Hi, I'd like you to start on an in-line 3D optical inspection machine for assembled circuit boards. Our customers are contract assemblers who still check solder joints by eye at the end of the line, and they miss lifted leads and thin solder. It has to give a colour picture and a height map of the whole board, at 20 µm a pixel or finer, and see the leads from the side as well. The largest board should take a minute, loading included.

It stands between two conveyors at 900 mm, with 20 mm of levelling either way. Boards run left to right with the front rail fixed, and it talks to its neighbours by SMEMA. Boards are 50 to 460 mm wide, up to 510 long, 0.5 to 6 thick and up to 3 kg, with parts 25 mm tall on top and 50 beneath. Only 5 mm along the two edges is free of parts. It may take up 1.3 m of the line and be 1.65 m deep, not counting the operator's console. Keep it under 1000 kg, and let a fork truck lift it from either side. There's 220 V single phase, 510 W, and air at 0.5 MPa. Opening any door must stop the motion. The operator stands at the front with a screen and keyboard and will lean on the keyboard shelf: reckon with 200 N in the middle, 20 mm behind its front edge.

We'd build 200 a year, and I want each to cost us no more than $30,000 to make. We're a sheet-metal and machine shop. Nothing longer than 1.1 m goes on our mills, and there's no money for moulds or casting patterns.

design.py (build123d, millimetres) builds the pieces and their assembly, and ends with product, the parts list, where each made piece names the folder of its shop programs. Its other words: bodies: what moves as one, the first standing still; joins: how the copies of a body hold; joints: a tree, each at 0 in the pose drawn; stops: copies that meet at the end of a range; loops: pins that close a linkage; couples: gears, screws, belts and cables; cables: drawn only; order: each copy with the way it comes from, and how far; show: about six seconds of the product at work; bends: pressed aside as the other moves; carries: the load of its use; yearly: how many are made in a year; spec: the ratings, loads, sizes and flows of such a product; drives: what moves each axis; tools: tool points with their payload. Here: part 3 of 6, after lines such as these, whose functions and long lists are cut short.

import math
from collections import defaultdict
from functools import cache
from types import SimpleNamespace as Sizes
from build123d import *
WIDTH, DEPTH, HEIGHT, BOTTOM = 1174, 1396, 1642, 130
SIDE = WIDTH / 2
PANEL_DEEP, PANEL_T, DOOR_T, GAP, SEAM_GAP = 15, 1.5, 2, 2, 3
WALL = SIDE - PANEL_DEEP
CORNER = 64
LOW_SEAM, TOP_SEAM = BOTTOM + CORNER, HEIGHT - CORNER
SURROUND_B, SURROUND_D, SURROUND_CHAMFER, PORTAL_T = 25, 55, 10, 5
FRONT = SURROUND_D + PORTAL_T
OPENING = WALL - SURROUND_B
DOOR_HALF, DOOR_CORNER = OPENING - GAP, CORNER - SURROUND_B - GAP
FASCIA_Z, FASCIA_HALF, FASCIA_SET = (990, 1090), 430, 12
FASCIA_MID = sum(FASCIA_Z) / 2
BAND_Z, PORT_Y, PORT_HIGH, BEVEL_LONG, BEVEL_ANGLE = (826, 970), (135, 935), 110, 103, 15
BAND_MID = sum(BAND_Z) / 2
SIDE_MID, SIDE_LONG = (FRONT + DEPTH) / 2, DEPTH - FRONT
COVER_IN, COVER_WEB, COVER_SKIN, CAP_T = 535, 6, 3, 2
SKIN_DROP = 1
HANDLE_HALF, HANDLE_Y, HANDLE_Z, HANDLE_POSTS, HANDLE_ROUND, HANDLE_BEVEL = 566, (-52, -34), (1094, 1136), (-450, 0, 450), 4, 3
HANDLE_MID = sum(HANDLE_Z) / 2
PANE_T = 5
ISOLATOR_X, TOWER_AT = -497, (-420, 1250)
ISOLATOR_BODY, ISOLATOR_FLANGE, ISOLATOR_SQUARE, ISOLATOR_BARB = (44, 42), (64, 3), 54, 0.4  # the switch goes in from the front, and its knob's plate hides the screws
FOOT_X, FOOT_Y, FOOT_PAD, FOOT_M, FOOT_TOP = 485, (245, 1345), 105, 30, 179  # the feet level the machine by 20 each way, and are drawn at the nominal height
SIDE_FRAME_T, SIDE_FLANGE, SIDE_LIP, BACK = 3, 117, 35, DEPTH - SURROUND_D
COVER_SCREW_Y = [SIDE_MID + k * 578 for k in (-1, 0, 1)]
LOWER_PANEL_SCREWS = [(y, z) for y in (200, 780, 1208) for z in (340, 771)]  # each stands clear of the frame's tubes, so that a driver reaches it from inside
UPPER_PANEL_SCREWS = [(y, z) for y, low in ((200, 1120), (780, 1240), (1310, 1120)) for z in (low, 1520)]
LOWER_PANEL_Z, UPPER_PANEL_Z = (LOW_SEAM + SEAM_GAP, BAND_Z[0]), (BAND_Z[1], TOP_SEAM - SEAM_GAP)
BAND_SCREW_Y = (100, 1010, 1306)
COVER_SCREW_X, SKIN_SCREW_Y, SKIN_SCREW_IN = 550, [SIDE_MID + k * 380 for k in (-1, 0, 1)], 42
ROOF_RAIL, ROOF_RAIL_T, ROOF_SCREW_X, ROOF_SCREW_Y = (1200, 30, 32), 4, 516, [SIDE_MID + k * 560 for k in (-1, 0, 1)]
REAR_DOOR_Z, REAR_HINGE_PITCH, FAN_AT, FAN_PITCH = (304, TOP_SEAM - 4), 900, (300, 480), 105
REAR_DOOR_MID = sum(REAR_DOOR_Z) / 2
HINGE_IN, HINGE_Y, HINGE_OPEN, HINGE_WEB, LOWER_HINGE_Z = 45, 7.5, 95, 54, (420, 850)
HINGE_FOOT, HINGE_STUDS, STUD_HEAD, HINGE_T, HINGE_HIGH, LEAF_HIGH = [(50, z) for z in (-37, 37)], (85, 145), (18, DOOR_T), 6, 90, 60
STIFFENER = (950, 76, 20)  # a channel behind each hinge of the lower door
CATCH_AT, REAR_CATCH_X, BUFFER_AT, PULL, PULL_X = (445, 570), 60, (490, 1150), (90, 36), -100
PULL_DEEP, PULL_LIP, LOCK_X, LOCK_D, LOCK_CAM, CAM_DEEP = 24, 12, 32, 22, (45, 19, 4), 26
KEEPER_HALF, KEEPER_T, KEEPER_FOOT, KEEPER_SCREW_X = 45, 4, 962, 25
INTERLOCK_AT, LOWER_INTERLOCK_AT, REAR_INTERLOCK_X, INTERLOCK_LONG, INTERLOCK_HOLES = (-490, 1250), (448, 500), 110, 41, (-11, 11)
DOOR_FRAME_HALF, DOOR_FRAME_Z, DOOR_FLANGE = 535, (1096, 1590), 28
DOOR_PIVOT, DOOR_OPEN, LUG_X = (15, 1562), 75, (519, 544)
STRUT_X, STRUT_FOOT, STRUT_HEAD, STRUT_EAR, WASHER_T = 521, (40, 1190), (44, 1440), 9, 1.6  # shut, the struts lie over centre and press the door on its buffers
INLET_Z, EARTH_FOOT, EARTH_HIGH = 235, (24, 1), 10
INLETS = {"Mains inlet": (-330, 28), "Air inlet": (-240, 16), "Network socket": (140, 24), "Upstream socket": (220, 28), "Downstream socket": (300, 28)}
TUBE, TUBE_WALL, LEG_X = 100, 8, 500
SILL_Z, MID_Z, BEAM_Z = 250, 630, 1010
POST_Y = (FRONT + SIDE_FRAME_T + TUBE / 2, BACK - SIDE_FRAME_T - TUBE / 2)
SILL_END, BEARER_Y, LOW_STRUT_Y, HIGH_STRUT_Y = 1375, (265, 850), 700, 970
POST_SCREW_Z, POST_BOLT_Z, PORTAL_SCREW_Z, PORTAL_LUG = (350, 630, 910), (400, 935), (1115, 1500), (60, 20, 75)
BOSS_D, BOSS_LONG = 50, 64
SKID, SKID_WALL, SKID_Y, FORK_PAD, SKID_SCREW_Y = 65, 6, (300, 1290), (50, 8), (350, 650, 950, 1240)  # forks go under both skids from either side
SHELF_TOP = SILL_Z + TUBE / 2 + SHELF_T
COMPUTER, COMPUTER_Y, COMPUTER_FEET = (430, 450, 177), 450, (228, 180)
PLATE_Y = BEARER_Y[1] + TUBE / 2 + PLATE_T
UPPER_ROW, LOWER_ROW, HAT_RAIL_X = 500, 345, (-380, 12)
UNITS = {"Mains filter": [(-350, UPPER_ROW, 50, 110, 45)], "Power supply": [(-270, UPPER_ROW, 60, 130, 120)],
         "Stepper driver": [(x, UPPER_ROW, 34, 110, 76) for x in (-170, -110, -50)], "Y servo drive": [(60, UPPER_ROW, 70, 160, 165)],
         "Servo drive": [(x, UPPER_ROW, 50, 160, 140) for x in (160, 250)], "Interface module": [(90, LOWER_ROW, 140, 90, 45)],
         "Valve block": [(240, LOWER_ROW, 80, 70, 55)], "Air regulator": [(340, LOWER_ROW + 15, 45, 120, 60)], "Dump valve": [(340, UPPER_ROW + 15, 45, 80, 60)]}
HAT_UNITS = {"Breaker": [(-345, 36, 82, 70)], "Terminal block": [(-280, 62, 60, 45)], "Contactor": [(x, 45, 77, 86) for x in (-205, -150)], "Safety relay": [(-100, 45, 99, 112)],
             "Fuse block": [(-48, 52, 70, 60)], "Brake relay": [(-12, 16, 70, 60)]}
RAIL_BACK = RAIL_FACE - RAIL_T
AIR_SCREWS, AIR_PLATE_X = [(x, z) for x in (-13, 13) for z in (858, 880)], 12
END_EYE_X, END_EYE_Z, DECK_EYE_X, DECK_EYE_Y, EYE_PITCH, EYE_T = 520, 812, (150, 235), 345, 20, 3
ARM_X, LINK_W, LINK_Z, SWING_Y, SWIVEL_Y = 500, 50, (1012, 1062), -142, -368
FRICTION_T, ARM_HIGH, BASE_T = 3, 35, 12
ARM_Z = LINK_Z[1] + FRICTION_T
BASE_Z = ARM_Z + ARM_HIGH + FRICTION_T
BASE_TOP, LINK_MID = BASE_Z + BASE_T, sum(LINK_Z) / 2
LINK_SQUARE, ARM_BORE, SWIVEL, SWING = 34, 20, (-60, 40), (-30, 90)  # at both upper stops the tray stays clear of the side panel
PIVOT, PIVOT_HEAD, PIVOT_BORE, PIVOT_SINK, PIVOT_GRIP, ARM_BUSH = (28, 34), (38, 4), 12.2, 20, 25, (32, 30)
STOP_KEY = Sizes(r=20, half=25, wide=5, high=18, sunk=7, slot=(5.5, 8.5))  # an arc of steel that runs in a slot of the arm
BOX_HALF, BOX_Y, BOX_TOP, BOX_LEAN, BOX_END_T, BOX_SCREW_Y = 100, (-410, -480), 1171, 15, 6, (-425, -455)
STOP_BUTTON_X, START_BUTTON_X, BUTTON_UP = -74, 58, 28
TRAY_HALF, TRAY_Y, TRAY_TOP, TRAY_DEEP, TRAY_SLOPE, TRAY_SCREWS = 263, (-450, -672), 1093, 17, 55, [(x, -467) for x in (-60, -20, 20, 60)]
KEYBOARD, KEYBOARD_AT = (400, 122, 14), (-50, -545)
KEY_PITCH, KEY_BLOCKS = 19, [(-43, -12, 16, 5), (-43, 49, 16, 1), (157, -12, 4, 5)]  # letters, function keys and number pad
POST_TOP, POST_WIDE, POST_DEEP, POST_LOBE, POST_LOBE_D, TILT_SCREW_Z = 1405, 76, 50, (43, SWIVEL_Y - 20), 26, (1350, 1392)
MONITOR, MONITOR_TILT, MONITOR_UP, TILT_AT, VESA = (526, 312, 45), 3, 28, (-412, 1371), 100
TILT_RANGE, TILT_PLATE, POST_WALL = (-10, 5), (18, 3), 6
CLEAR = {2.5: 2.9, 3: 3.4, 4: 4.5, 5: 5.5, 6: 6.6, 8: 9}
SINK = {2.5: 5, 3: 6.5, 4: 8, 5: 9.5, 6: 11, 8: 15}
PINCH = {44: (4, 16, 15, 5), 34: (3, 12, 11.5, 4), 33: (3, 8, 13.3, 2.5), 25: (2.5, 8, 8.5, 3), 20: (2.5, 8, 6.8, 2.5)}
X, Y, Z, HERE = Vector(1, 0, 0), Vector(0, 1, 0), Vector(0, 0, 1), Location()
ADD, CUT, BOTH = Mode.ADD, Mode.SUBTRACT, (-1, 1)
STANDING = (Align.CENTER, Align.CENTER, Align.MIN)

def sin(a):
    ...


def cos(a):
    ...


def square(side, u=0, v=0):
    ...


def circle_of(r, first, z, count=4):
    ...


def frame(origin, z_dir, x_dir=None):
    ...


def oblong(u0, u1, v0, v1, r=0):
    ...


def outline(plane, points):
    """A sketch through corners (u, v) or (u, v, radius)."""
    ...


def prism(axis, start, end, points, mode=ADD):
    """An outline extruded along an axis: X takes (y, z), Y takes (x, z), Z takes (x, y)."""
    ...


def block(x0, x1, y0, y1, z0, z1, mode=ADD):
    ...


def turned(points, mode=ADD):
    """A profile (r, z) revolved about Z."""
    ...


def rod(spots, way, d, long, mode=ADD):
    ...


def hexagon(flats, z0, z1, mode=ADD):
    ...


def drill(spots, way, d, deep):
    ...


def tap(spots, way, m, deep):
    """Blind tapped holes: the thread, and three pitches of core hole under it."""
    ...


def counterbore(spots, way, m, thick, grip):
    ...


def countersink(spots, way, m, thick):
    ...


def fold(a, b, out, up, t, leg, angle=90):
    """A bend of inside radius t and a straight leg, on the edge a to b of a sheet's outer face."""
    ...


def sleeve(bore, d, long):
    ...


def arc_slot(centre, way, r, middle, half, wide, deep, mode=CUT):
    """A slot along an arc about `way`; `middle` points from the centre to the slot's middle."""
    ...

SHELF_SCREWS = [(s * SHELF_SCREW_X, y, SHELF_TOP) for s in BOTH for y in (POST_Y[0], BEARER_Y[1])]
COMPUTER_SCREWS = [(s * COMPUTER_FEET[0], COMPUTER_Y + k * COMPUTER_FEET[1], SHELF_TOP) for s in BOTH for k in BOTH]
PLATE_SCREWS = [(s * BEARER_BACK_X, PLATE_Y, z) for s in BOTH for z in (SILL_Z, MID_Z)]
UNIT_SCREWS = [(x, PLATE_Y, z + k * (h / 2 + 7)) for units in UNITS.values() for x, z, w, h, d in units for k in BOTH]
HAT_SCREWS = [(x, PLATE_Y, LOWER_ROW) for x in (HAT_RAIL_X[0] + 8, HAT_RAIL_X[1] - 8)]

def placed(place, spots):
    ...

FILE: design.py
# ================================================================ cabinet
UPPER_SURROUND_SCREWS = [(s * (WALL - SURROUND_B / 2), z) for s in BOTH for z in (1130, 1330, 1530)] + [(x, HEIGHT - SURROUND_B / 2) for x in (-400, 0, 400)]
LOWER_SURROUND_SCREWS = [(s * (WALL - SURROUND_B / 2), z) for s in BOTH for z in (240, 595, 950)] + [(x, BOTTOM + SURROUND_B / 2) for x in (-400, 0, 400)]
END_BLOCK_SCREWS = [(x, FASCIA_MID + k * 38) for x in (FASCIA_HALF + 15, WALL - 15) for k in BOTH]
FASCIA_SCREW_X, FASCIA_CABLE_X, PORTAL_CABLE_D = (-280, 0, 280), 395, 40
LOWER_HINGE_AT = [Pos(HINGE_IN - DOOR_HALF, HINGE_Y, z) for z in LOWER_HINGE_Z]
REAR_DOOR_AT = {1: Pos(0, DEPTH, REAR_DOOR_MID) * Rot(0, 0, 180), -1: Pos(0, DEPTH, REAR_DOOR_MID) * Rot(180, 0, 0)}
REAR_HINGE_AT = {s: [at * Pos(HINGE_IN + GAP - WALL, HINGE_Y, k * REAR_HINGE_PITCH / 2) for k in BOTH] for s, at in REAR_DOOR_AT.items()}
LOCK_AT = {s: frame((s * LOCK_X, DEPTH, REAR_DOOR_MID), -Y, Z) for s in BOTH}
HINGE_DEEP, COVER_MID = SURROUND_D - HINGE_Y, SIDE - CORNER
ROOF_Z, FLOOR_Z = HEIGHT - SKIN_DROP, SILL_Z - TUBE / 2 - SKID - DOOR_T
ROOF_SCREWS = [(s * ROOF_SCREW_X, y, ROOF_Z) for s in BOTH for y in ROOF_SCREW_Y]
PORTAL_SCREWS = [(s * LEG_X, FRONT, z) for s in BOTH for z in POST_BOLT_Z + PORTAL_SCREW_Z]
TOWER_SCREWS = placed(Pos(*TOWER_AT, 0), circle_of(22, 90, ROOF_Z - PANEL_T, 3))

# earth studs by the copy that carries them; a door's two are the ends of its strap, and a third entry is the hinge that the strap passes
EARTH_AT = {"Electrical plate-1": frame((HAT_RAIL_X[0] - 20, PLATE_Y, LOWER_ROW), Y), "Sill-1": frame((TUBE / 2 - LEG_X, PLATE_Y + 130, SILL_Z), X),
            "Floor pan-1": frame((INLETS["Mains inlet"][0] - 60, DEPTH - DOOR_T, INLET_Z), -Y)}
STRAP_AT = {door: [hinge * frame((HINGE_STUDS[0], DOOR_T - HINGE_Y, 90), Y), hinge * frame((HINGE_FOOT[0][0], HINGE_DEEP, 70), -Y), hinge]
            for door, hinge in (("left rear door", REAR_HINGE_AT[-1][1]), ("right rear door", REAR_HINGE_AT[1][0]), ("lower door", LOWER_HINGE_AT[0]))}
STRAP_AT["upper door"] = [frame((LEG_X - 170, PANE_T + DOOR_T, DOOR_PIVOT[1] - 20), Y), frame((LEG_X, FRONT + SIDE_FRAME_T, PORTAL_SCREW_Z[1] + 40), Y)]


def hinge_screws(places, lift=0):
    return [p for at in places for p in placed(at, [(x, HINGE_DEEP - lift, z) for x, z in HINGE_FOOT])]


BAND_SCREWS = [(y, BAND_MID) for y in BAND_SCREW_Y]
SIDE_SCREWS = LOWER_PANEL_SCREWS + UPPER_PANEL_SCREWS + BAND_SCREWS


def side_frame(s):
    """Carries one side's panels and edge covers, and wraps round the corner posts."""
    with BuildPart() as part:
        t, x = SIDE_FRAME_T, s * WALL
        y0, y1, z0, z1 = FRONT + 2 * t, BACK - 2 * t, LOW_SEAM + 2 * t, TOP_SEAM - 2 * t
        block(x, x - s * t, y0, y1, z0, z1)
        fold((x, y0, z0), (x, y0, z1), -Y, -X * s, t, SIDE_FLANGE - 2 * t)
        fold((x, y1, SILL_Z + TUBE / 2 + 5), (x, y1, z1), Y, -X * s, t, SIDE_FLANGE - 2 * t)
        fold((x, y0, z0), (x, y1, z0), -Z, -X * s, t, SIDE_LIP - 2 * t)
        fold((x, y0, z1), (x, y1, z1), Z, -X * s, t, SIDE_LIP - 2 * t)
        for (low, high), spots in ((LOWER_PANEL_Z, LOWER_PANEL_SCREWS), (UPPER_PANEL_Z, UPPER_PANEL_SCREWS)):
            for (near, _), (far, _) in zip(spots[::2], spots[2::2]):
                prism("X", x, x - s * t, oblong(near + 50, far - 50, low + 100, high - 100, 30), CUT)
        prism("X", x, x - s * t, oblong(PORT_Y[0] - 4, PORT_Y[1] + 4, BAND_MID - PORT_HIGH / 2 - 5, BAND_MID + PORT_HIGH / 2 + 5, 3), CUT)
        drill([(x, y, z) for y, z in SIDE_SCREWS], -X * s, CLEAR[5], t)
        drill([(s * COVER_SCREW_X, y, z) for y in COVER_SCREW_Y for z in (LOW_SEAM, TOP_SEAM - t)], Z, CLEAR[5], t)
        drill([(s * LEG_X, BACK - t, z) for z in POST_SCREW_Z], Y, CLEAR[5], t)
        drill([p for p in PORTAL_SCREWS if s * p[0] > 0], Y, CLEAR[6], t)
        drill(hinge_screws(REAR_HINGE_AT[s]), -Y, CLEAR[5], t)
    return part.part


@cache
def make_left_side_frame():
    return side_frame(-1)


@cache
def make_right_side_frame():
    return side_frame(1)


def side_tray(span):
    """The features of a left side panel: its face and four flanges."""
    t, x = PANEL_T, -SIDE
    y0, y1, z0, z1 = FRONT + 2 * t, DEPTH - 2 * t, span[0] + 2 * t, span[1] - 2 * t
    block(x, x + t, y0, y1, z0, z1)
    for a, b, out in (((y0, z0), (y0, z1), -Y), ((y1, z0), (y1, z1), Y), ((y0, z0), (y1, z0), -Z), ((y0, z1), (y1, z1), Z)):
        fold((x, *a), (x, *b), out, X, t, PANEL_DEEP - 2 * t)


@cache
def make_lower_side_panel():
    with BuildPart() as part:
        side_tray(LOWER_PANEL_Z)
    return part.part


@cache
def make_upper_side_panel():
    with BuildPart() as part:
        side_tray(UPPER_PANEL_Z)
    return part.part


@cache
def make_side_band():
    """The board port is cut from it, and the port's two ends are bent in as bevels."""
    with BuildPart() as part:
        t, x, low, high = PANEL_T, -SIDE, BAND_MID - PORT_HIGH / 2, BAND_MID + PORT_HIGH / 2
        side_tray(BAND_Z)
        block(x, x + t, *PORT_Y, low - t, high + t, CUT)
        for y, s in zip(PORT_Y, (1, -1)):
            block(x, x + t, y, y + s * t, low, high)
            fold((x, y + s * t, low), (x, y + s * t, high), Y * s, X, t, BEVEL_LONG - 2, BEVEL_ANGLE)
    return part.part


@cache
def make_port_liner():
    with BuildPart() as part:
        block(0, round(BEVEL_LONG * sin(BEVEL_ANGLE)) + 1, *PORT_Y, -PANEL_T / 2, PANEL_T / 2)
    return part.part


def cover_section(inset, web):
    with BuildSketch(Plane.XZ) as sketch:
        Circle(CORNER - inset)
        with Locations((COVER_IN - COVER_MID + web, web)):
            Rectangle(CORNER, CORNER, align=Align.MIN, mode=Mode.INTERSECT)
        if web:
            fillet(vertices(), 2)
    return sketch.sketch


@cache
def make_edge_cover():
    """The origin is the centre of its round."""
    with BuildPart() as part:
        extrude(cover_section(0, 0), amount=SIDE_LONG / 2 - CAP_T, both=True)
        extrude(cover_section(COVER_SKIN, COVER_WEB), amount=SIDE_LONG / 2, both=True, mode=CUT)
        drill([(COVER_SCREW_X - COVER_MID, y - SIDE_MID, 0) for y in COVER_SCREW_Y], Z, 5, COVER_WEB)
        drill([(COVER_IN - COVER_MID, y - SIDE_MID, SKIN_SCREW_IN) for y in SKIN_SCREW_Y], X, 5, COVER_WEB)
    return part.part


@cache
def make_cover_cap():
    with BuildPart() as part:
        extrude(cover_section(0, 0), amount=CAP_T / 2, both=True)
    return part.part


@cache
def make_roof():
    """Goes on last, from above."""
    with BuildPart() as part:
        t, z = PANEL_T, ROOF_Z
        x, y0, y1 = COVER_IN - 0.5, FRONT + 2 * t, DEPTH - 2 * t
        block(-x, x, y0, y1, z - t, z)
        fold((-x, y0, z), (x, y0, z), -Y, -Z, t, 19)
        fold((-x, y1, z), (x, y1, z), Y, -Z, t, z - TOP_SEAM - 2 * t)
        drill(ROOF_SCREWS, -Z, CLEAR[4], t)
        drill(TOWER_SCREWS, Z, CLEAR[4], t)
        drill([(*TOWER_AT, z)], -Z, 13, t)
    return part.part


@cache
def make_roof_rail():
    """The right one; y is counted from the middle of the cabinet's side."""
    with BuildPart() as part:
        (long, wide, high), t, z = ROOF_RAIL, ROOF_RAIL_T, ROOF_Z - PANEL_T
        x = COVER_IN - 2 * t
        block(COVER_IN - wide, x, -long / 2, long / 2, z - t, z)
        fold((x, -long / 2, z), (x, long / 2, z), X, -Z, t, high - 2 * t)
        drill([(COVER_IN, y - SIDE_MID, TOP_SEAM + SKIN_SCREW_IN) for y in SKIN_SCREW_Y], -X, CLEAR[5], t)
        drill([(ROOF_SCREW_X, y - SIDE_MID, z) for y in ROOF_SCREW_Y], -Z, 4, t)
    return part.part


@cache
def make_floor_pan():
    """Hangs under the skids; its rear flange carries the inlets."""
    with BuildPart() as part:
        t, z, top = DOOR_T, FLOOR_Z, REAR_DOOR_Z[0] - 4
        x, y1 = COVER_IN - 2 * t, DEPTH - 2 * t
        block(-x, x, FRONT, y1, z, z + t)
        for s in BOTH:
            fold((s * x, FRONT, z), (s * x, y1, z), X * s, Z, t, 31)
        fold((-x, y1, z), (x, y1, z), Y, Z, t, top - z - 2 * t)
        block(GAP - WALL, WALL - GAP, DEPTH - t, DEPTH, LOWER_PANEL_Z[0], top)
        drill([(s * FOOT_X, y, z) for s in BOTH for y in FOOT_Y], Z, FOOT_M + 6, t)
        drill([(s * FOOT_X, y, z) for s in BOTH for y in SKID_SCREW_Y], Z, CLEAR[6], t)
        for at, d in INLETS.values():
            drill([(at, DEPTH, INLET_Z)], -Y, d + 0.4, t)
    return part.part


@cache
def make_portal():
    """The plate behind the surround, on which the whole front is built."""
    with BuildPart() as part:
        y, t, wide, top = SURROUND_D, PORTAL_T, WALL - SIDE_FLANGE, HEIGHT - SURROUND_B
        prism("Y", y, FRONT, oblong(-WALL, WALL, BOTTOM, HEIGHT, CORNER))
        prism("Y", y, FRONT, oblong(20 - wide, wide - 20, BOTTOM + 45, FASCIA_Z[0] - 15, 20), CUT)
        half = [(wide, FASCIA_Z[1] + 15, 20), (wide, 1555, 10), (OPENING, 1555, 5), (OPENING, top, CORNER - SURROUND_B)]
        prism("Y", y, FRONT, half + [(-u, v, r) for u, v, r in half[::-1]], CUT)
        countersink([(x, FRONT, z) for x, z in UPPER_SURROUND_SCREWS + LOWER_SURROUND_SCREWS] + [(s * x, FRONT, z) for s in BOTH for x, z in END_BLOCK_SCREWS], -Y, 5, t)
        drill(PORTAL_SCREWS, -Y, 6, t)
        drill([(x, y, FASCIA_MID) for x in FASCIA_SCREW_X], Y, CLEAR[5], t)
        drill([(s * FASCIA_CABLE_X, y, FASCIA_MID) for s in BOTH], Y, PORTAL_CABLE_D, t)
        drill(hinge_screws(LOWER_HINGE_AT), Y, 5, t)
        drill([(CATCH_AT[0], y, CATCH_AT[1])] + [(s * BUFFER_AT[0], y, BUFFER_AT[1]) for s in BOTH], Y, 5, t)
        drill([(x, y, z + v) for x, z in (INTERLOCK_AT, LOWER_INTERLOCK_AT) for v in INTERLOCK_HOLES], Y, 4, t)
    return part.part


def surround(edge, end, screws):
    """A flat bar bent to a U, from the cabinet's top or bottom edge to the fascia, and chamfered."""
    with BuildPart() as part:
        s = math.copysign(1, end - edge)
        prism("Y", 0, SURROUND_D, [(-WALL, end), (-WALL, edge, CORNER), (WALL, edge, CORNER), (WALL, end)])
        chamfer(edges().filter_by(lambda e: abs(e.center().Y) < 0.01 and abs(e.center().Z - end) > 1), SURROUND_CHAMFER)
        inner = edge + s * SURROUND_B
        prism("Y", 0, SURROUND_D, [(-OPENING, end), (-OPENING, inner, CORNER - SURROUND_B), (OPENING, inner, CORNER - SURROUND_B), (OPENING, end)], CUT)
        tap([(x, SURROUND_D, z) for x, z in screws], -Y, 5, 13)
        for k in BOTH if s < 0 else ():
            tap([(k * OPENING, y, z) for y, z in (DOOR_PIVOT, STRUT_FOOT)], X * k, 6, 11.5)
    return part.part


@cache
def make_upper_surround():
    return surround(HEIGHT, FASCIA_Z[1], UPPER_SURROUND_SCREWS)


@cache
def make_lower_surround():
    return surround(BOTTOM, FASCIA_Z[0], LOWER_SURROUND_SCREWS)


def fascia_block(s):
    with BuildPart() as part:
        c, d = SURROUND_CHAMFER, SURROUND_D
        prism("Z", *FASCIA_Z, [(s * x, y) for x, y in ((FASCIA_HALF, d), (FASCIA_HALF, FASCIA_SET), (FASCIA_HALF + FASCIA_SET, 0), (WALL - c, 0), (WALL, c), (WALL, d))])
        tap([(s * x, d, z) for x, z in END_BLOCK_SCREWS], -Y, 5, 13)
        if s < 0:
            half = ISOLATOR_BODY[0] / 2 + 1
            prism("Y", 0, d, oblong(ISOLATOR_X - half, ISOLATOR_X + half, FASCIA_MID - half, FASCIA_MID + half, 6.5), CUT)
            block(ISOLATOR_X, -FASCIA_HALF, d - 30, d, FASCIA_MID - 14, FASCIA_MID + 14, CUT)  # cable way
            tap([(x, 0, z) for x, z in square(ISOLATOR_SQUARE, ISOLATOR_X, FASCIA_MID)], Y, 4, 9)
        else:
            counterbore([(x, d, z) for x, z in square(LINK_SQUARE, ARM_X, LINK_MID)], -Y, 6, d, 23)
            drill([(ARM_X, 0, LINK_MID)], Y, ARM_BORE, d)
            block(FASCIA_HALF, ARM_X, d - 30, d, LINK_MID - 9, LINK_MID + 9, CUT)  # cable way
    return part.part


@cache
def make_switch_block():
    return fascia_block(-1)


@cache
def make_arm_block():
    return fascia_block(1)


@cache
def make_fascia():
    with BuildPart() as part:
        t, x, y = PANEL_T, FASCIA_HALF - 0.5, FASCIA_SET
        block(-x, x, y, y + t, FASCIA_Z[0] + 2 * t, FASCIA_Z[1] - 2 * t)
        for z, s in zip(FASCIA_Z, BOTH):
            fold((-x, y, z - 2 * s * t), (x, y, z - 2 * s * t), Z * s, Y, t, SURROUND_D - y - 2 * t)
    return part.part


@cache
def make_isolator_knob():
    """z points out of the panel."""
    with BuildPart() as part:
        prism("Z", 0, 10, oblong(-33.5, 33.5, -33.5, 33.5, 5))
        rod([(0, 0, 10)], Z, 52, 18)
        drill([(0, 0, 28)], -Z, 45, 10)
        block(-23, 23, -5, 5, 18, 28)
        half, t = ISOLATOR_FLANGE[0] / 2 + 0.02, ISOLATOR_FLANGE[1]
        prism("Z", 0, t, oblong(-half, half, -half, half, 4), CUT)
        for s in BOTH:
            prism("X", -10, 10, [(s * half, 0), (s * (half - ISOLATOR_BARB), 1), (s * half, 1)])
        block(-3, 3, -3, 3, t - 12, t)  # square shaft
    return part.part


@cache
def make_isolator():
    """z points out of the panel."""
    with BuildPart() as part:
        (side, long), (wide, t) = ISOLATOR_BODY, ISOLATOR_FLANGE
        prism("Z", -long, 0, oblong(-side / 2, side / 2, -side / 2, side / 2, 6.5))
        prism("Z", 0, t, oblong(-wide / 2, wide / 2, -wide / 2, wide / 2, 4))
        countersink([(x, y, t) for x, y in square(ISOLATOR_SQUARE)], -Z, 4, t)
        for s in BOTH:
            block(-11, 11, s * (wide / 2 - 1), s * wide / 2, 0, 1.02, CUT)  # for the barbs of the knob's plate
        block(-3.02, 3.02, -3.02, 3.02, t - 13, t, CUT)
    return part.part


@cache
def make_contact_block(side, long):
    """Screws on the neck of a 22 mm panel device; z points into the cabinet."""
    with BuildPart() as part:
        prism("Z", 0, long, oblong(-side / 2, side / 2, -side / 2, side / 2, side / 4))
        drill([(0, 0, 0)], Z, 22, 12)
    return part.part


@cache
def make_lower_door():
    with BuildPart() as part:
        t, top = DOOR_T, FASCIA_Z[0] - GAP - 2 * DOOR_T
        x, low, straight = DOOR_HALF - 2 * t, LOW_SEAM - DOOR_CORNER + 2 * t, DOOR_HALF - DOOR_CORNER
        prism("Y", 0, t, [(-DOOR_HALF, top), (-DOOR_HALF, low - 2 * t, DOOR_CORNER), (DOOR_HALF, low - 2 * t, DOOR_CORNER), (DOOR_HALF, top)])
        block(-straight - t, straight + t, 0, t, BOTTOM, low, CUT)
        for s in BOTH:
            block(s * x, s * WALL, 0, t, LOW_SEAM - t, top, CUT)
            fold((s * x, 0, LOW_SEAM), (s * x, 0, top), X * s, Y, t, 16)
        fold((-straight, 0, low), (straight, 0, low), -Z, Y, t, 16)
        fold((-x, 0, top), (x, 0, top), Z, Y, t, 16)
    return part.part


@cache
def make_door_stiffener():
    """Its web lies on the door's skin and under a hinge's leaf, with a hole round each weld stud."""
    with BuildPart() as part:
        (long, wide, deep), t = STIFFENER, DOOR_T
        z = wide / 2 - 2 * t
        block(-long / 2, long / 2, 0, t, -z, z)
        for s in BOTH:
            fold((-long / 2, 0, s * z), (long / 2, 0, s * z), Z * s, Y, t, deep - 2 * t)
        drill([(HINGE_IN - DOOR_HALF + x, 0, 0) for x in HINGE_STUDS], Y, STUD_HEAD[0] + 1, t)
    return part.part


@cache
def make_rear_door():
    with BuildPart() as part:
        t = DOOR_T
        x0, x1, z = GAP - WALL + 2 * t, -GAP - 2 * t, (REAR_DOOR_Z[1] - REAR_DOOR_Z[0]) / 2 - 2 * t
        block(x0, x1, 0, t, -z, z)
        for a, b, out in (((x0, -z), (x0, z), -X), ((x1, -z), (x1, z), X), ((x0, -z), (x1, -z), -Z), ((x0, z), (x1, z), Z)):
            fold((a[0], 0, a[1]), (b[0], 0, b[1]), out, Y, t, 16)
        with BuildSketch(Plane.XZ):
            with Locations((-FAN_AT[0], -FAN_AT[1])), GridLocations(0, 10, 1, 9):
                SlotOverall(90, 6)
            with Locations((PULL_X, 0)):
                SlotOverall(*PULL, rotation=90)
        extrude(amount=-t, mode=CUT)
        drill([(u, 0, v) for u, v in square(FAN_PITCH, -FAN_AT[0], -FAN_AT[1])], Y, CLEAR[4], t)
        with BuildSketch(Plane.XZ):
            with Locations((-LOCK_X, 0)):
                Circle(LOCK_D / 2 + 0.25)
                Rectangle(LOCK_D - 1.8, LOCK_D - 1.8, mode=Mode.INTERSECT)  # the usual cut-out of a quarter-turn lock: 22.5, and 20.2 across flats
        extrude(amount=-t, mode=CUT)
    return part.part


@cache
def make_door_pull():
    """A closed cup that snaps into the door's slot; the fingers hook behind its lip. z points into the cabinet."""
    with BuildPart() as part:
        for grow, z, deep, mode in ((10, -1.5, 1.5, ADD), (-0.2, 0, PULL_DEEP, ADD), (-3.2, -1.5, PULL_DEEP, CUT)):
            with BuildSketch(Plane.XY.offset(z)):
                SlotOverall(PULL[0] + grow, PULL[1] + grow)
            extrude(amount=deep, mode=mode)
        with BuildSketch(Plane.XY.offset(-1.5)):
            SlotOverall(PULL[0] - 1, PULL[1] - 1)
            with Locations((0, PULL[1] / 2)):
                Rectangle(PULL[0], 2 * PULL_LIP, mode=Mode.INTERSECT)
        extrude(amount=3)
        for s in BOTH:
            prism("X", -15, 15, [(s * (PULL[1] / 2 + u), DOOR_T + v) for u, v in ((-0.5, 0), (0.5, 0), (-0.5, 6))])
    return part.part


@cache
def make_lock_housing():
    """z points into the cabinet from the door's face; the insert's rib turns through the quadrant between x and y."""
    with BuildPart() as part:
        r, flat = LOCK_D / 2, LOCK_D / 2 - 1
        turned([(8.05, -4), (r + 2, -4), (r + 3, -3), (r + 3, 0), (r, 0), (r, CAM_DEEP - 0.2), (6.05, CAM_DEEP - 0.2), (6.05, 6), (8.05, 6)])
        with PolarLocations(flat + 1, 4):
            Box(2, LOCK_D, CAM_DEEP, align=STANDING, mode=CUT)
        prism("Z", 9.9, 14.1, [(-1.5, -1.5), (9.3, -1.5), (9.3, 9.3, 9.3), (-1.5, 9.3)], CUT)
    return part.part


@cache
def make_lock_insert():
    with BuildPart() as part:
        end = CAM_DEEP + LOCK_CAM[2] - 0.2
        turned([(0, -3), (8, -3), (8, 6), (6, 6), (6, CAM_DEEP), (0, CAM_DEEP)])
        block(0, 9, -1.5, 1.5, 10, 14)
        block(-4, 4, -4, 4, CAM_DEEP, end)
        block(-6.5, 6.5, -1.5, 1.5, -3, 4, CUT)  # for a double-bit key
        drill([(0, 0, -3)], Z, 8, 7)
        drill([(0, 0, end)], -Z, 5, 10)
    return part.part


@cache
def make_lock_cam():
    with BuildPart() as part:
        long, wide, t = LOCK_CAM
        prism("Z", CAM_DEEP, CAM_DEEP + t, oblong(-wide / 2, long, -wide / 2, wide / 2, 6))
        block(-4.02, 4.02, -4.02, 4.02, CAM_DEEP, CAM_DEEP + t, CUT)
    return part.part


KEEPER_SCREWS = [(s * KEEPER_SCREW_X, POST_Y[1], BEAM_Z + TUBE / 2 + KEEPER_T) for s in BOTH]


@cache
def make_lock_keeper():
    """The cams of both rear doors turn up behind its lip."""
    with BuildPart() as part:
        t, z = KEEPER_T, KEEPER_SCREWS[0][2]
        y = DEPTH - CAM_DEEP + 0.2 - t
        block(-KEEPER_HALF, KEEPER_HALF, POST_Y[1] - 15, y, z - t, z)
        fold((-KEEPER_HALF, y, z), (KEEPER_HALF, y, z), Y, -Z, t, z - 2 * t - KEEPER_FOOT)
        drill(KEEPER_SCREWS, -Z, CLEAR[5], t)
    return part.part


@cache
def make_filter_fan():
    with BuildPart() as part:
        prism("Z", 0, 48, oblong(-60, 60, -60, 60, 5))
        drill([(0, 0, 0)], Z, 114, 48)
        rod([(0, 0, 12)], Z, 44, 36)
        with Locations((0, 0, 46)), PolarLocations(39, 4):
            Box(40, 5, 4)
        with Locations((0, 0, 28)), PolarLocations(37, 7):
            Box(34, 26, 1.5, rotation=(35, 0, 0))
        drill([(x, y, 0) for x, y in square(FAN_PITCH)], Z, 4, 12)
    return part.part


def along_ray(angle, r0, r1, left, right):
    return [(r * cos(angle) - w * sin(angle), r * sin(angle) + w * cos(angle)) for r, w in ((r0, right), (r1, right), (r1, left), (r0, left))]


@cache
def make_hinge_foot():
    """The fixed half of a hidden hinge; the origin is on the pin, y points into the cabinet."""
    with BuildPart() as part:
        half = HINGE_HIGH / 2
        prism("Z", -half, half, along_ray(HINGE_WEB, 0, (HINGE_DEEP - 1) / sin(HINGE_WEB), 0, -HINGE_T))
        rod([(0, 0, -half)], Z, 10.4, HINGE_HIGH)
        block(33, 60, HINGE_DEEP - 5, HINGE_DEEP, -half, half)
        drill([(0, 0, -LEAF_HIGH / 2 - 0.1)], Z, 20, LEAF_HIGH + 0.2)
        drill([(0, 0, -half)], Z, 6.06, HINGE_HIGH)
        drill([(x, HINGE_DEEP, z) for x, z in HINGE_FOOT], -Y, CLEAR[5], 5)
    return part.part


@cache
def make_hinge_leaf():
    with BuildPart() as part:
        face, half = DOOR_T + STUD_HEAD[1] - HINGE_Y, LEAF_HIGH / 2
        block(0, HINGE_STUDS[1] + 15, face, face + HINGE_T, -half, half)
        rod([(0, 0, -half)], Z, 10.4, LEAF_HIGH)
        rod([(0, 0, -HINGE_HIGH / 2)], Z, 6, HINGE_HIGH)
        prism("Z", -half, half, along_ray(HINGE_WEB + HINGE_OPEN, 0, 20, HINGE_T, 0))  # stop
        drill([(x, face, 0) for x in HINGE_STUDS], Y, CLEAR[6], HINGE_T)
    return part.part


@cache
def make_door_stop(long, stud):
    with BuildPart() as part:
        turned([(0, -stud), (2.5, -stud), (2.5, 0), (9, 0), (9, 4), (6, 6), (6, long - 14), (9, long - 12), (9, long), (0, long)])
    return part.part


@cache
def make_interlock():
    with BuildPart() as part:
        prism("Z", 0, INTERLOCK_LONG, oblong(-13, 13, -18, 18, 3))
        drill([(0, v, 0) for v in INTERLOCK_HOLES], Z, CLEAR[4], INTERLOCK_LONG)
    return part.part


@cache
def make_interlock_magnet(thick):
    with BuildPart() as part:
        prism("Z", 0, thick, oblong(-13, 13, -18, 18, 3))
    return part.part


@cache
def make_door_frame():
    with BuildPart() as part:
        t, y = DOOR_T, PANE_T
        x, z0, z1 = DOOR_FRAME_HALF - 2 * t, DOOR_FRAME_Z[0] + 2 * t, DOOR_FRAME_Z[1] - 2 * t
        block(-x, x, y, y + t, z0, z1)
        prism("Y", y, y + t, oblong(-440, 440, z0 + 65, z1 - 60, 25), CUT)
        for s in BOTH:
            fold((s * x, y, z0), (s * x, y, DOOR_PIVOT[1] - 27), X * s, Y, t, DOOR_FLANGE - 2 * t)
            (u, v), edge = STRUT_HEAD, y + DOOR_FLANGE
            prism("X", s * (DOOR_FRAME_HALF - t), s * DOOR_FRAME_HALF, [(edge, v - 45), (u + STRUT_EAR, v - 15, 5), (u + STRUT_EAR, v + 15, 5), (edge, v + 45)])
            drill([(s * DOOR_FRAME_HALF, *STRUT_HEAD)], -X * s, CLEAR[6], t)
        fold((-x, y, z0), (x, y, z0), -Z, Y, t, DOOR_FLANGE - 2 * t)
        fold((30 - x, y, z1), (x - 30, y, z1), Z, Y, t, DOOR_FLANGE - 2 * t)
        drill([(u, y, HANDLE_MID) for u in HANDLE_POSTS], Y, CLEAR[5], t)
    return part.part


@cache
def make_door_lug():
    """The origin is on the door's axis."""
    with BuildPart() as part:
        half, back = (LUG_X[1] - LUG_X[0]) / 2, PANE_T + DOOR_T - DOOR_PIVOT[0]
        block(-half, half, back, back + 20, -20, 20)
        drill([(-half, 0, 0)], X, 10, 2 * half)
    return part.part


@cache
def make_flanged_bush():
    with BuildPart() as part:
        turned([(4.02, -1), (7.5, -1), (7.5, 0), (5.015, 0), (5.015, 25), (4.02, 25)])
    return part.part


@cache
def make_pane():
    with BuildPart() as part:
        top = TOP_SEAM + DOOR_CORNER - 1  # room to swing
        prism("Y", 0, PANE_T, [(-DOOR_HALF, FASCIA_Z[1] + GAP, 1), (DOOR_HALF, FASCIA_Z[1] + GAP, 1), (DOOR_HALF, top, DOOR_CORNER), (-DOOR_HALF, top, DOOR_CORNER)])
        drill([(x, 0, HANDLE_MID) for x in HANDLE_POSTS], Y, 20, PANE_T)
    return part.part


@cache
def make_handle():
    with BuildPart() as part:
        prism("X", -HANDLE_HALF, HANDLE_HALF, oblong(*HANDLE_Y, *HANDLE_Z, HANDLE_ROUND))
        for s in BOTH:
            x, y = s * HANDLE_HALF, HANDLE_Y[0]
            prism("Z", *HANDLE_Z, [(x, y), (x - s * HANDLE_BEVEL, y), (x, y + HANDLE_BEVEL)], CUT)
        tap([(x, HANDLE_Y[1], HANDLE_MID) for x in HANDLE_POSTS], -Y, 5, 10.5)
    return part.part


def strut_length(opened):
    dy, dz = STRUT_HEAD[0] - DOOR_PIVOT[0], STRUT_HEAD[1] - DOOR_PIVOT[1]
    return math.dist(STRUT_FOOT, (DOOR_PIVOT[0] + dy * cos(opened) + dz * sin(opened), DOOR_PIVOT[1] - dy * sin(opened) + dz * cos(opened)))


STRUT_LONG, STRUT_STROKE = strut_length(0), strut_length(DOOR_OPEN) - strut_length(0)


@cache
def make_gas_spring():
    with BuildPart() as part:
        rod([(-5, 0, 0)], X, 16, 10)
        turned([(0, 5), (4, 5), (4, 12), (7.5, 14), (7.5, 165), (0, 165)])
        drill([(0, 0, 24)], Z, 12.1, 14 + STRUT_STROKE)
        drill([(0, 0, 24)], Z, 6.08, 141)
        drill([(-5, 0, 0)], X, 8.05, 10)
    return part.part


@cache
def make_gas_spring_rod():
    with BuildPart() as part:
        turned([(0, 30), (6, 30), (6, 38), (3, 38), (3, STRUT_LONG - 5), (0, STRUT_LONG - 5)])
        rod([(-5, 0, STRUT_LONG)], X, 16, 10)
        drill([(-5, 0, STRUT_LONG)], X, 8.05, 10)
    return part.part


TOWER_D, TOWER_POLE, TOWER_TIER = 45, 171, 45.5


@cache
def make_tower_base():
    with BuildPart() as part:
        r = TOWER_D / 2
        turned([(6, 0), (29, 0), (29, 7), (10, 7), (10, TOWER_POLE - 38), (r, TOWER_POLE - 22), (r, TOWER_POLE), (6, TOWER_POLE)])
        drill(circle_of(22, 90, 0, 3), Z, 4, 7)
    return part.part


@cache
def make_tower_tier(high):
    with BuildPart() as part:
        r = TOWER_D / 2
        turned([(0, 0), (r - 0.6, 0), (r, 0.6), (r, high - 0.6), (r - 0.6, high), (0, high)])
    return part.part


@cache
def make_inlet(d):
    """A round panel socket or bulkhead fitting; z points out of the panel."""
    with BuildPart() as part:
        r = d / 2
        turned([(0, -22), (r, -22), (r, 0), (r + 4, 0), (r + 4, 3), (r, 3), (r, 12), (r - 3, 12), (r - 3, 2), (0, 2)])
    return part.part


@cache
def make_inlet_nut(d):
    with BuildPart() as part:
        hexagon(d + 6, 0, 5)
        drill([(0, 0, 0)], Z, d, 5)
    return part.part


# ================================================================ console; x is counted from the arm's middle
CONSOLE = Pos(ARM_X, 0, 0)
# each pivot's z points to the arm, and its x to the middle of the stop key
SWING_AT, SWIVEL_AT = frame((0, SWING_Y, LINK_Z[1]), Z, (-sin(sum(SWING) / 2), cos(sum(SWING) / 2), 0)), frame((0, SWIVEL_Y, BASE_Z), -Z, (-sin(sum(SWIVEL) / 2), -cos(sum(SWIVEL) / 2), 0))
SPRING_GAP, BOX_CABLE, BOX_CABLE_D = 0.7, (76, BASE_TOP + 20), 18
POST_FEET = [(s * POST_LOBE[0], POST_LOBE[1], BASE_Z) for s in BOTH]
BOX_FEET = [(s * (BOX_HALF - BOX_END_T / 2), y, BASE_Z) for s in BOTH for y in BOX_SCREW_Y]
BOX_FACE = Pos(0, BOX_Y[1], BASE_TOP) * Rot(90 - BOX_LEAN, 0, 0)  # y runs up the sloping face, z points out of it
BOX_RIDGE = BOX_Y[1] + (BOX_TOP - BASE_TOP) * sin(BOX_LEAN) / cos(BOX_LEAN)
TILT_HEAD = CONSOLE * Pos(0, *TILT_AT)
SCREEN = TILT_HEAD * Rot(-MONITOR_TILT, 0, 0)
TONGUE_T, SPACER_T = 8, BASE_Z - TRAY_TOP


def key_pocket(pivot):
    at = Plane(pivot)
    arc_slot(at.origin, -at.z_dir, STOP_KEY.r, at.x_dir, STOP_KEY.half, STOP_KEY.wide + 0.1, STOP_KEY.sunk)


@cache
def make_stop_key():
    with BuildPart() as part:
        arc_slot((0, 0, -STOP_KEY.sunk), Z, STOP_KEY.r, X, STOP_KEY.half, STOP_KEY.wide, STOP_KEY.high, ADD)
    return part.part


@cache
def make_pivot_pin():
    """A screw M12 draws it down on its end; its head holds the wave spring."""
    with BuildPart() as part:
        r, long, top = PIVOT[0] / 2 - 0.01, PIVOT[1], PIVOT[1] + PIVOT_HEAD[1]
        turned([(PIVOT_BORE / 2, 0), (r - 0.5, 0), (r, 0.5), (r, long), (PIVOT_HEAD[0] / 2, long), (PIVOT_HEAD[0] / 2, top), (PIVOT_SINK / 2, top), (PIVOT_SINK / 2, PIVOT_GRIP), (PIVOT_BORE / 2, PIVOT_GRIP)])
    return part.part


@cache
def make_arm_bracket():
    with BuildPart() as part:
        half, end = LINK_W / 2, SWING_Y - LINK_W / 2
        block(-half, half, end, 0, *LINK_Z)
        prism("Y", end, end + 8, oblong(-19, 19, LINK_MID - 19, LINK_MID + 19, 4.5), CUT)
        drill([(0, 0, LINK_MID)], -Y, ARM_BORE, -end)  # cable way
        tap([(x, 0, z) for x, z in square(LINK_SQUARE, 0, LINK_MID)], -Y, 6, 14)
        drill([(0, SWING_Y, LINK_Z[1])], -Z, 12, half)
        key_pocket(SWING_AT)
    return part.part


@cache
def make_swing_arm():
    with BuildPart() as part:
        top, floor = ARM_Z + ARM_HIGH, ARM_HIGH + FRICTION_T - PIVOT[1] + SPRING_GAP
        beyond = STOP_KEY.half - math.degrees((STOP_KEY.slot[0] - STOP_KEY.wide) / 2 / STOP_KEY.r)
        with BuildSketch(Plane.XY.offset(ARM_Z)):
            with Locations((0, (SWING_Y + SWIVEL_Y) / 2)):
                SlotCenterToCenter(SWING_Y - SWIVEL_Y, LINK_W, rotation=90)
        extrude(amount=ARM_HIGH)
        for y, z, way, back, away, span in ((SWING_Y, top, -Z, ARM_Z, Y, SWING), (SWIVEL_Y, ARM_Z, Z, top, -Y, SWIVEL)):
            drill([(0, y, z)], way, PIVOT_HEAD[0] + 1, floor)
            drill([(0, y, z)], way, ARM_BUSH[0], ARM_HIGH)
            arc_slot((0, y, back), -way, STOP_KEY.r, away, (span[1] - span[0]) / 2 + beyond, *STOP_KEY.slot)
        prism("Z", ARM_Z, ARM_Z + 18, oblong(-11, 11, SWIVEL_Y + 34, SWING_Y - 30, 6.5), CUT)  # cable way
        prism("Z", ARM_Z, top, oblong(-11, 11, SWIVEL_Y + 34, SWIVEL_Y + 80, 6.5), CUT)
    return part.part


@cache
def make_friction_washer():
    return sleeve(PIVOT[0] + 0.4, 2 * STOP_KEY.r - STOP_KEY.wide - 0.6, FRICTION_T)


@cache
def make_console_base():
    with BuildPart() as part:
        half = [(BOX_HALF + 6, BOX_Y[1], 3), (BOX_HALF + 6, BOX_Y[0] + 4, 5), (60, SWIVEL_Y - 18, 10), (42, SWIVEL_Y + 28, 15)]
        prism("Z", BASE_Z, BASE_TOP, half + [(-x, y, r) for x, y, r in half[::-1]])
        drill([(0, SWIVEL_Y, BASE_Z)], Z, 12, BASE_T)
        key_pocket(SWIVEL_AT)
        countersink(POST_FEET, Z, 6, BASE_T)
        countersink(BOX_FEET, Z, 3, BASE_T)
        drill([(x, y, BASE_Z) for x, y in TRAY_SCREWS], Z, 6, BASE_T)
    return part.part

@cache
def make_monitor_post():
    """An extrusion with two screw ports."""
    with BuildPart() as part:
        with BuildSketch(Plane.XY.offset(BASE_TOP)):
            with Locations((0, SWIVEL_Y)):
                RectangleRounded(POST_WIDE, POST_DEEP, 12)
                RectangleRounded(POST_WIDE - 2 * POST_WALL, POST_DEEP - 2 * POST_WALL, 6, mode=CUT)
            with Locations(*[(s * POST_LOBE[0], POST_LOBE[1]) for s in BOTH]):
                Circle(POST_LOBE_D / 2)
                Circle(2.5, mode=CUT)
        extrude(amount=POST_TOP - BASE_TOP)
        drill(placed(Pos(0, 0, BASE_T), POST_FEET), Z, 6, 20)
        drill([(0, SWIVEL_Y + POST_DEEP / 2, z) for z in TILT_SCREW_Z], -Y, CLEAR[5], POST_DEEP)
        drill([(0, SWIVEL_Y + POST_DEEP / 2, z) for z in TILT_SCREW_Z], -Y, SINK[5], POST_WALL)  # for the screws' heads and their key
    return part.part


@cache
def make_tilt_foot():
    with BuildPart() as part:
        back, near = SWIVEL_Y - POST_DEEP / 2 - TILT_AT[0], TILT_PLATE[0]
        up, down = (Rot(angle - MONITOR_TILT, 0, 0) for angle in TILT_RANGE)
        stops = placed(up, [(0, -near, 28), (0, -near, 0)]) + placed(down, [(0, -near, 0), (0, -near, -28)])  # the plate meets these faces
        block(-18, 18, back - 6, back, -30, 30)
        prism("X", -11.98, 11.98, [(back, 14), *((p.Y, p.Z) for p in stops), (back, -14)])
        drill([(-12, 0, 0)], X, 6.03, 24)
        drill([(0, back, z - TILT_AT[1]) for z in TILT_SCREW_Z], -Y, 5, 6)
    return part.part


@cache
def make_tilt_plate():
    with BuildPart() as part:
        near, t = TILT_PLATE
        prism("Y", -near - t, -near, oblong(-58, 58, -58, 58, 6))
        for s in BOTH:
            block(s * 12, s * 20, -near, 0, -11, 11)
            rod([(s * 12, 0, 0)], X * s, 22, 8)
        rod([(-12, 0, 0)], X, 6, 24)
        drill([(x, -near, z) for x, z in square(VESA)], -Y, CLEAR[4], t)
    return part.part


@cache
def make_monitor():
    """The origin is on the tilt axis; the back takes VESA 100."""
    with BuildPart() as part:
        w, h, d = MONITOR
        back, low, high = -sum(TILT_PLATE), MONITOR_UP - h / 2, MONITOR_UP + h / 2
        prism("Y", back - d, back - d + 14, oblong(-w / 2, w / 2, low, high, 2))
        loft([outline(Plane.XZ.offset(d - 14 - back), oblong(3 - w / 2, w / 2 - 3, low + 50, high - 3)), outline(Plane.XZ.offset(-back), oblong(-160, 160, low + 60, high - 100))], ruled=True)
        block(18 - w / 2, w / 2 - 18, back - d, back - d + 2, low + 26, high - 16, CUT)
        prism("Y", back - d, back - d + 14, [(-45, low), (-35, low - 6), (35, low - 6), (45, low)])
        block(125, 240, back - d + 2, back - d + 12, low - 5, low)
        drill([(x, back, z) for x, z in square(VESA)], -Y, 4, 10)
    return part.part


@cache
def make_button_box():
    with BuildPart() as part:
        t, bend = DOOR_T, 90 - BOX_LEAN
        tangent = 2 * t * sin(bend / 2) / cos(bend / 2)
        back, front = BOX_Y[0] - 2 * t, BOX_RIDGE + tangent
        block(-BOX_HALF, BOX_HALF, front, back, BOX_TOP - t, BOX_TOP)
        fold((-BOX_HALF, back, BOX_TOP), (BOX_HALF, back, BOX_TOP), Y, -Z, t, BOX_TOP - BASE_TOP - 2 * t)
        fold((-BOX_HALF, front, BOX_TOP), (BOX_HALF, front, BOX_TOP), -Y, -Z, t, (BOX_TOP - BASE_TOP - t * sin(BOX_LEAN)) / cos(BOX_LEAN) - tangent, bend)
        drill(placed(BOX_FACE, [(x, BUTTON_UP, 0) for x in (STOP_BUTTON_X, START_BUTTON_X)]), Vector(0, cos(BOX_LEAN), -sin(BOX_LEAN)), 22.4, t)
        drill([(BOX_CABLE[0], BOX_Y[0], BOX_CABLE[1])], -Y, BOX_CABLE_D, t)
    return part.part


@cache
def make_box_end():
    with BuildPart() as part:
        t, inward = DOOR_T, DOOR_T / cos(BOX_LEAN)
        prism("X", -BOX_END_T / 2, BOX_END_T / 2, [(BOX_Y[0] - t, BASE_TOP), (BOX_Y[0] - t, BOX_TOP - t, t), (BOX_RIDGE + inward - t * sin(BOX_LEAN) / cos(BOX_LEAN), BOX_TOP - t, t), (BOX_Y[1] + inward, BASE_TOP)])
        tap([(0, y, BASE_TOP) for y in BOX_SCREW_Y], Z, 3, 9)
    return part.part


@cache
def make_stop_button():
    with BuildPart() as part:
        turned([(0, -12), (11, -12), (11, 0), (14.5, 0), (14.5, 14), (12.5, 17), (0, 17)])
    return part.part


@cache
def make_mushroom():
    with BuildPart() as part:
        turned([(0, 17), (12, 17), (12, 30), (16.5, 37), (16.5, 44, 2), (0, 45)])
    return part.part


@cache
def make_start_button():
    with BuildPart() as part:
        turned([(0, -12), (11, -12), (11, 0), (14.5, 0), (14.5, 2), (12.5, 4), (10, 4), (10, 2.5), (0, 1.5)])
    return part.part


@cache
def make_keyboard_tray():
    with BuildPart() as part:
        t, z = DOOR_T, TRAY_TOP
        x, back, front = TRAY_HALF - 2 * t, TRAY_Y[0] - 2 * t, TRAY_Y[1]
        block(-x, x, front, back, z - t, z)
        for s in BOTH:
            fold((s * x, front, z), (s * x, back, z), X * s, -Z, t, TRAY_DEEP - 2 * t)
        fold((-x, back, z), (x, back, z), Y, -Z, t, TRAY_DEEP - 2 * t)
        fold((-x, front, z), (x, front, z), -Y, -Z, t, TRAY_DEEP, TRAY_SLOPE)
        drill([(u, v, z) for u, v in TRAY_SCREWS], -Z, CLEAR[6], t)
    return part.part


@cache
def make_tray_spacer():
    with BuildPart() as part:
        block(-75, 75, BOX_Y[1], BOX_Y[1] + 25, TRAY_TOP, BASE_Z)
        drill([(x, y, TRAY_TOP) for x, y in TRAY_SCREWS], Z, CLEAR[6], SPACER_T)
    return part.part


@cache
def make_tray_tongue():
    with BuildPart() as part:
        top = TRAY_TOP - DOOR_T
        prism("Z", top - TONGUE_T, top, oblong(-80, 80, TRAY_Y[1] + 20, TRAY_Y[0] - 6, 8))
        drill([(x, y, top) for x, y in TRAY_SCREWS], -Z, CLEAR[6], TONGUE_T)
    return part.part


@cache
def make_keyboard():
    with BuildPart() as part:
        w, d, h = KEYBOARD
        prism("Z", 0, h - 3, oblong(-w / 2, w / 2, -d / 2, d / 2, 5))
        for x, y, columns, rows in KEY_BLOCKS:
            with Locations((x, y, h - 3)), GridLocations(KEY_PITCH, KEY_PITCH, columns, rows):
                Box(KEY_PITCH - 3, KEY_PITCH - 3, 3, align=STANDING)
    return part.part


# ================================================================ where each copy goes, in the order of assembly
AT, BODIES, JOINS, STANDARD = defaultdict(list), defaultdict(list, frame=[]), [], {}
CAP, BUTTON, SUNK, SET = ("Cap screw", "ISO4762"), ("Button screw", "ISO7380"), ("Countersunk screw", "ISO10642"), ("Set screw", "ISO4026")
PLAIN, LOCKING = ("Nut", "ISO4032"), ("Lock nut", "ISO7040")


def lay(piece, body, *places):
    """Notes the places of copies on a body, and gives their names."""
    names = [f"{piece}-{len(AT[piece]) + k + 1}" for k in range(len(places))]
    AT[piece] += places
    BODIES[body] += names
    return names


def join(how, names, *others):
    JOINS.extend([name, other, how] for name in names for other in others)
    return names


def heading(place, way):
    return (place * Pos(way)).position - place.position


def put(names, way=Z, travel=100, **more):
    return [{"put": names, "from": [round(v, 4) for v in way], "travel": travel, **more}]


def brought(names, *moves):
    """A step whose way out of the machine takes several straight moves."""
    return [{"put": names, "path": [[round(c, 2) + 0.0 for c in move] for move in moves]}]


def group(name, steps, way=Z, travel=300, **more):
    return [{"group": name, "steps": steps}] + put(["@" + name], way, travel, **more)


def screws(kind, m, long, body, spots, way, *places, path=None):
    """Screws that are driven along `way` at the spots, once for each of the places. Those of gantry, head, conveyor and pivots go in with medium threadlocker."""
    piece, steps = f"{kind[0]} M{m}x{long}", []
    STANDARD[piece] = f"{kind[1]} M{m}x{long}"
    for place in places or (HERE,):
        names = lay(piece, body, *[place * frame(p, -way) for p in spots])
        steps += brought(names, *path) if path else put(names, heading(place, -way), long + 2)
    return steps


def nuts(kind, m, body, spots, way, place=HERE, path=None):
    STANDARD[f"{kind[0]} M{m}"] = f"{kind[1]} M{m}"
    names = lay(f"{kind[0]} M{m}", body, *[place * frame(p, way) for p in spots])
    return brought(names, *path) if path else put(names, heading(place, way), 12)


def dowels(d, long, body, spots, way, into, place=HERE):
    """Pins that are pressed in; each spot is a pin's sunk end and `way` leads out of the hole."""
    STANDARD[f"Dowel {d}x{long}"] = f"ISO2338 {d}x{long}"
    return put(join("press", lay(f"Dowel {d}x{long}", body, *[place * frame(p, way) for p in spots]), into), heading(place, way), long + 2)


def pin_pair(d, long, body, spots, way, into, place=HERE, head_first=False):
    """A dowel that sets the place, and a diamond pin that sets the angle alone: its lands stand across the line of the two. head_first: they are driven through `into`, on to the piece behind it."""
    first, second = map(Vector, spots)
    seated = frame(second + way * long, -way, second - first) if head_first else frame(second, way, second - first)
    steps = dowels(d, long, body, [first], way, into, place)
    return steps + put(join("press", lay(f"Diamond pin {d}x{long}", body, place * seated), into), heading(place, way), long + 2)


def earth_stud(body, on, place=None):
    place = place or EARTH_AT[on]
    return put(join("weld", lay("Earth stud", body, place), on), heading(place, Z), 20)  # projection welded, and masked for coating


def welded_frame():
    def welded(piece, place, way, *to):
        return put(join("weld", lay(piece, "frame", place), *to), way, 200)  # MIG fillets and flare welds all round

    sills, sides, beams = ("Sill-1", "Sill-2"), ("Side tube-1", "Side tube-2"), ("Y beam-1", "Y beam-2")
    steps = put(lay("Sill", "frame", Pos(-LEG_X, 0, SILL_Z))) + welded("Bearer", Pos(0, POST_Y[0], SILL_Z), X, sills[0])
    steps += welded("Bearer", Pos(0, BEARER_Y[1], SILL_Z), X, sills[0]) + welded("Cross tube", Pos(0, POST_Y[1], SILL_Z), X, sills[0])
    steps += welded("Sill", Pos(LEG_X, 0, SILL_Z), X, "Bearer-1", "Bearer-2", "Cross tube-1")
    for k, s in enumerate(BOTH):
        posts = (f"Corner post-{2 * k + 1}", f"Corner post-{2 * k + 2}")
        for y in FOOT_Y:
            steps += welded("Foot boss", Pos(s * FOOT_X, y, SILL_Z - TUBE / 2 - BOSS_LONG), -Z, sills[k])
        steps += welded("Skid", Pos(s * FOOT_X, 0, SILL_Z - (TUBE + SKID) / 2), -Z, sills[k])
        steps += welded("Corner post", Pos(s * LEG_X, POST_Y[0], 0), Z, sills[k]) + welded("Corner post", Pos(s * LEG_X, POST_Y[1], 0) * Rot(0, 0, 180), Z, sills[k])
        steps += welded("Strut", Pos(s * LEG_X, LOW_STRUT_Y, (SILL_Z + MID_Z) / 2), Z, sills[k])
        steps += welded("Side tube", Pos(s * LEG_X, 0, MID_Z), Z, *posts, f"Strut-{2 * k + 1}")
        steps += welded("Strut", Pos(s * LEG_X, HIGH_STRUT_Y, (MID_Z + BEAM_Z) / 2), Z, sides[k])
        steps += welded("Y beam", Pos(s * LEG_X, 0, BEAM_Z), Z, *posts, f"Strut-{2 * k + 2}")
    for k, y in enumerate(POST_Y):
        steps += welded("Cross tube", Pos(0, y, MID_Z), Z, f"Corner post-{k + 1}", f"Corner post-{k + 3}")
    for y in BEARER_Y:
        steps += welded("Bearer", Pos(0, y, MID_Z), Z, *sides)
    steps += welded("Cross tube", Pos(0, POST_Y[1], BEAM_Z), Z, *beams)
    for s, beam in zip(BOTH, beams):
        steps += welded("Portal lug", Pos(s * LEG_X, POST_Y[0] - TUBE / 2, BEAM_Z + TUBE / 2), Z, beam)
    return steps + earth_stud("frame", sills[0])


def electrics():
    steps = put(lay("Computer shelf", "frame", HERE), -Y, 900) + screws(CAP, 8, 12, "frame", SHELF_SCREWS, -Z)
    steps += put(lay("Computer", "frame", Pos(0, COMPUTER_Y, SHELF_TOP)), -Y, 700) + screws(CAP, 4, 8, "frame", placed(Pos(0, 0, 3), COMPUTER_SCREWS), -Z)
    plate = put(lay("Electrical plate", "frame", HERE)) + put(lay("Screwed earth stud", "frame", EARTH_AT["Electrical plate-1"]), Y, 20)
    for name, units in UNITS.items():
        plate += put(lay(name, "frame", *[Pos(x, PLATE_Y, z) for x, z, *_ in units]), Y)
    plate += screws(CAP, 4, 8, "frame", placed(Pos(0, 3, 0), UNIT_SCREWS), -Y)
    plate += put(lay("Hat rail", "frame", Pos(0, PLATE_Y, LOWER_ROW)), Y) + screws(BUTTON, 4, 5, "frame", placed(Pos(0, 1, 0), HAT_SCREWS), -Y)
    for name, units in HAT_UNITS.items():
        plate += put(join("snap", lay(name, "frame", *[Pos(x, PLATE_Y, LOWER_ROW) for x, *_ in units]), "Hat rail-1"), Y, 30)
    return steps + [{"group": "electrical plate", "steps": plate}, *brought(["@electrical plate"], Y * 60, Z * 900)] + screws(CAP, 6, 12, "frame", PLATE_SCREWS, -Y, path=[Y * 150, Z * 900])


def clamping_hub(piece, body, place, d, middles, way, travel, *shafts):
    """A slit hub comes with its screws in it."""
    m, long, x, head = PINCH[d]
    hub = join("clamp", lay(piece, body, place), *shafts)
    return group(hub[0].lower().replace("-", " "), put(hub) + screws(CAP, m, long, body, [(x, head, z) for z in middles], -Y, place), way, travel)


def stepper(fixed, turning, place):
    return lay("Stepper", fixed, place) + lay("Stepper rotor", turning, place)


def motor_screws(mo, long, body, place):
    return screws(CAP, mo.m, long, body, [(x, y, -mo.flange) for x, y in square(mo.square)], Z, place)


def bearing(name, fixed, turning, place, outer_in=None, inner_on=None):
    outer, inner = lay(name + " outer ring", fixed, place), lay(name + " inner ring", turning, place)
    return (join("press", outer, outer_in) if outer_in else outer) + (join("press", inner, inner_on) if inner_on else inner)


def air_cylinder(kind, c, body, moving, at, inward):
    steps = put(lay(kind + " cylinder", body, at) + lay(kind + " piston", moving, at), -inward, 40)
    return steps + screws(CAP, 4, 40, body, [(x, RAIL_BACK - c.thick, z) for x, z in AIR_SCREWS], Y, at)


def board_sensor(body, place, long):
    return put(lay("Board sensor", body, place), heading(place, Y), 30) + screws(CAP, 3, long, body, [(k * EYE_PITCH / 2, 16, 0) for k in BOTH], -Y, place)
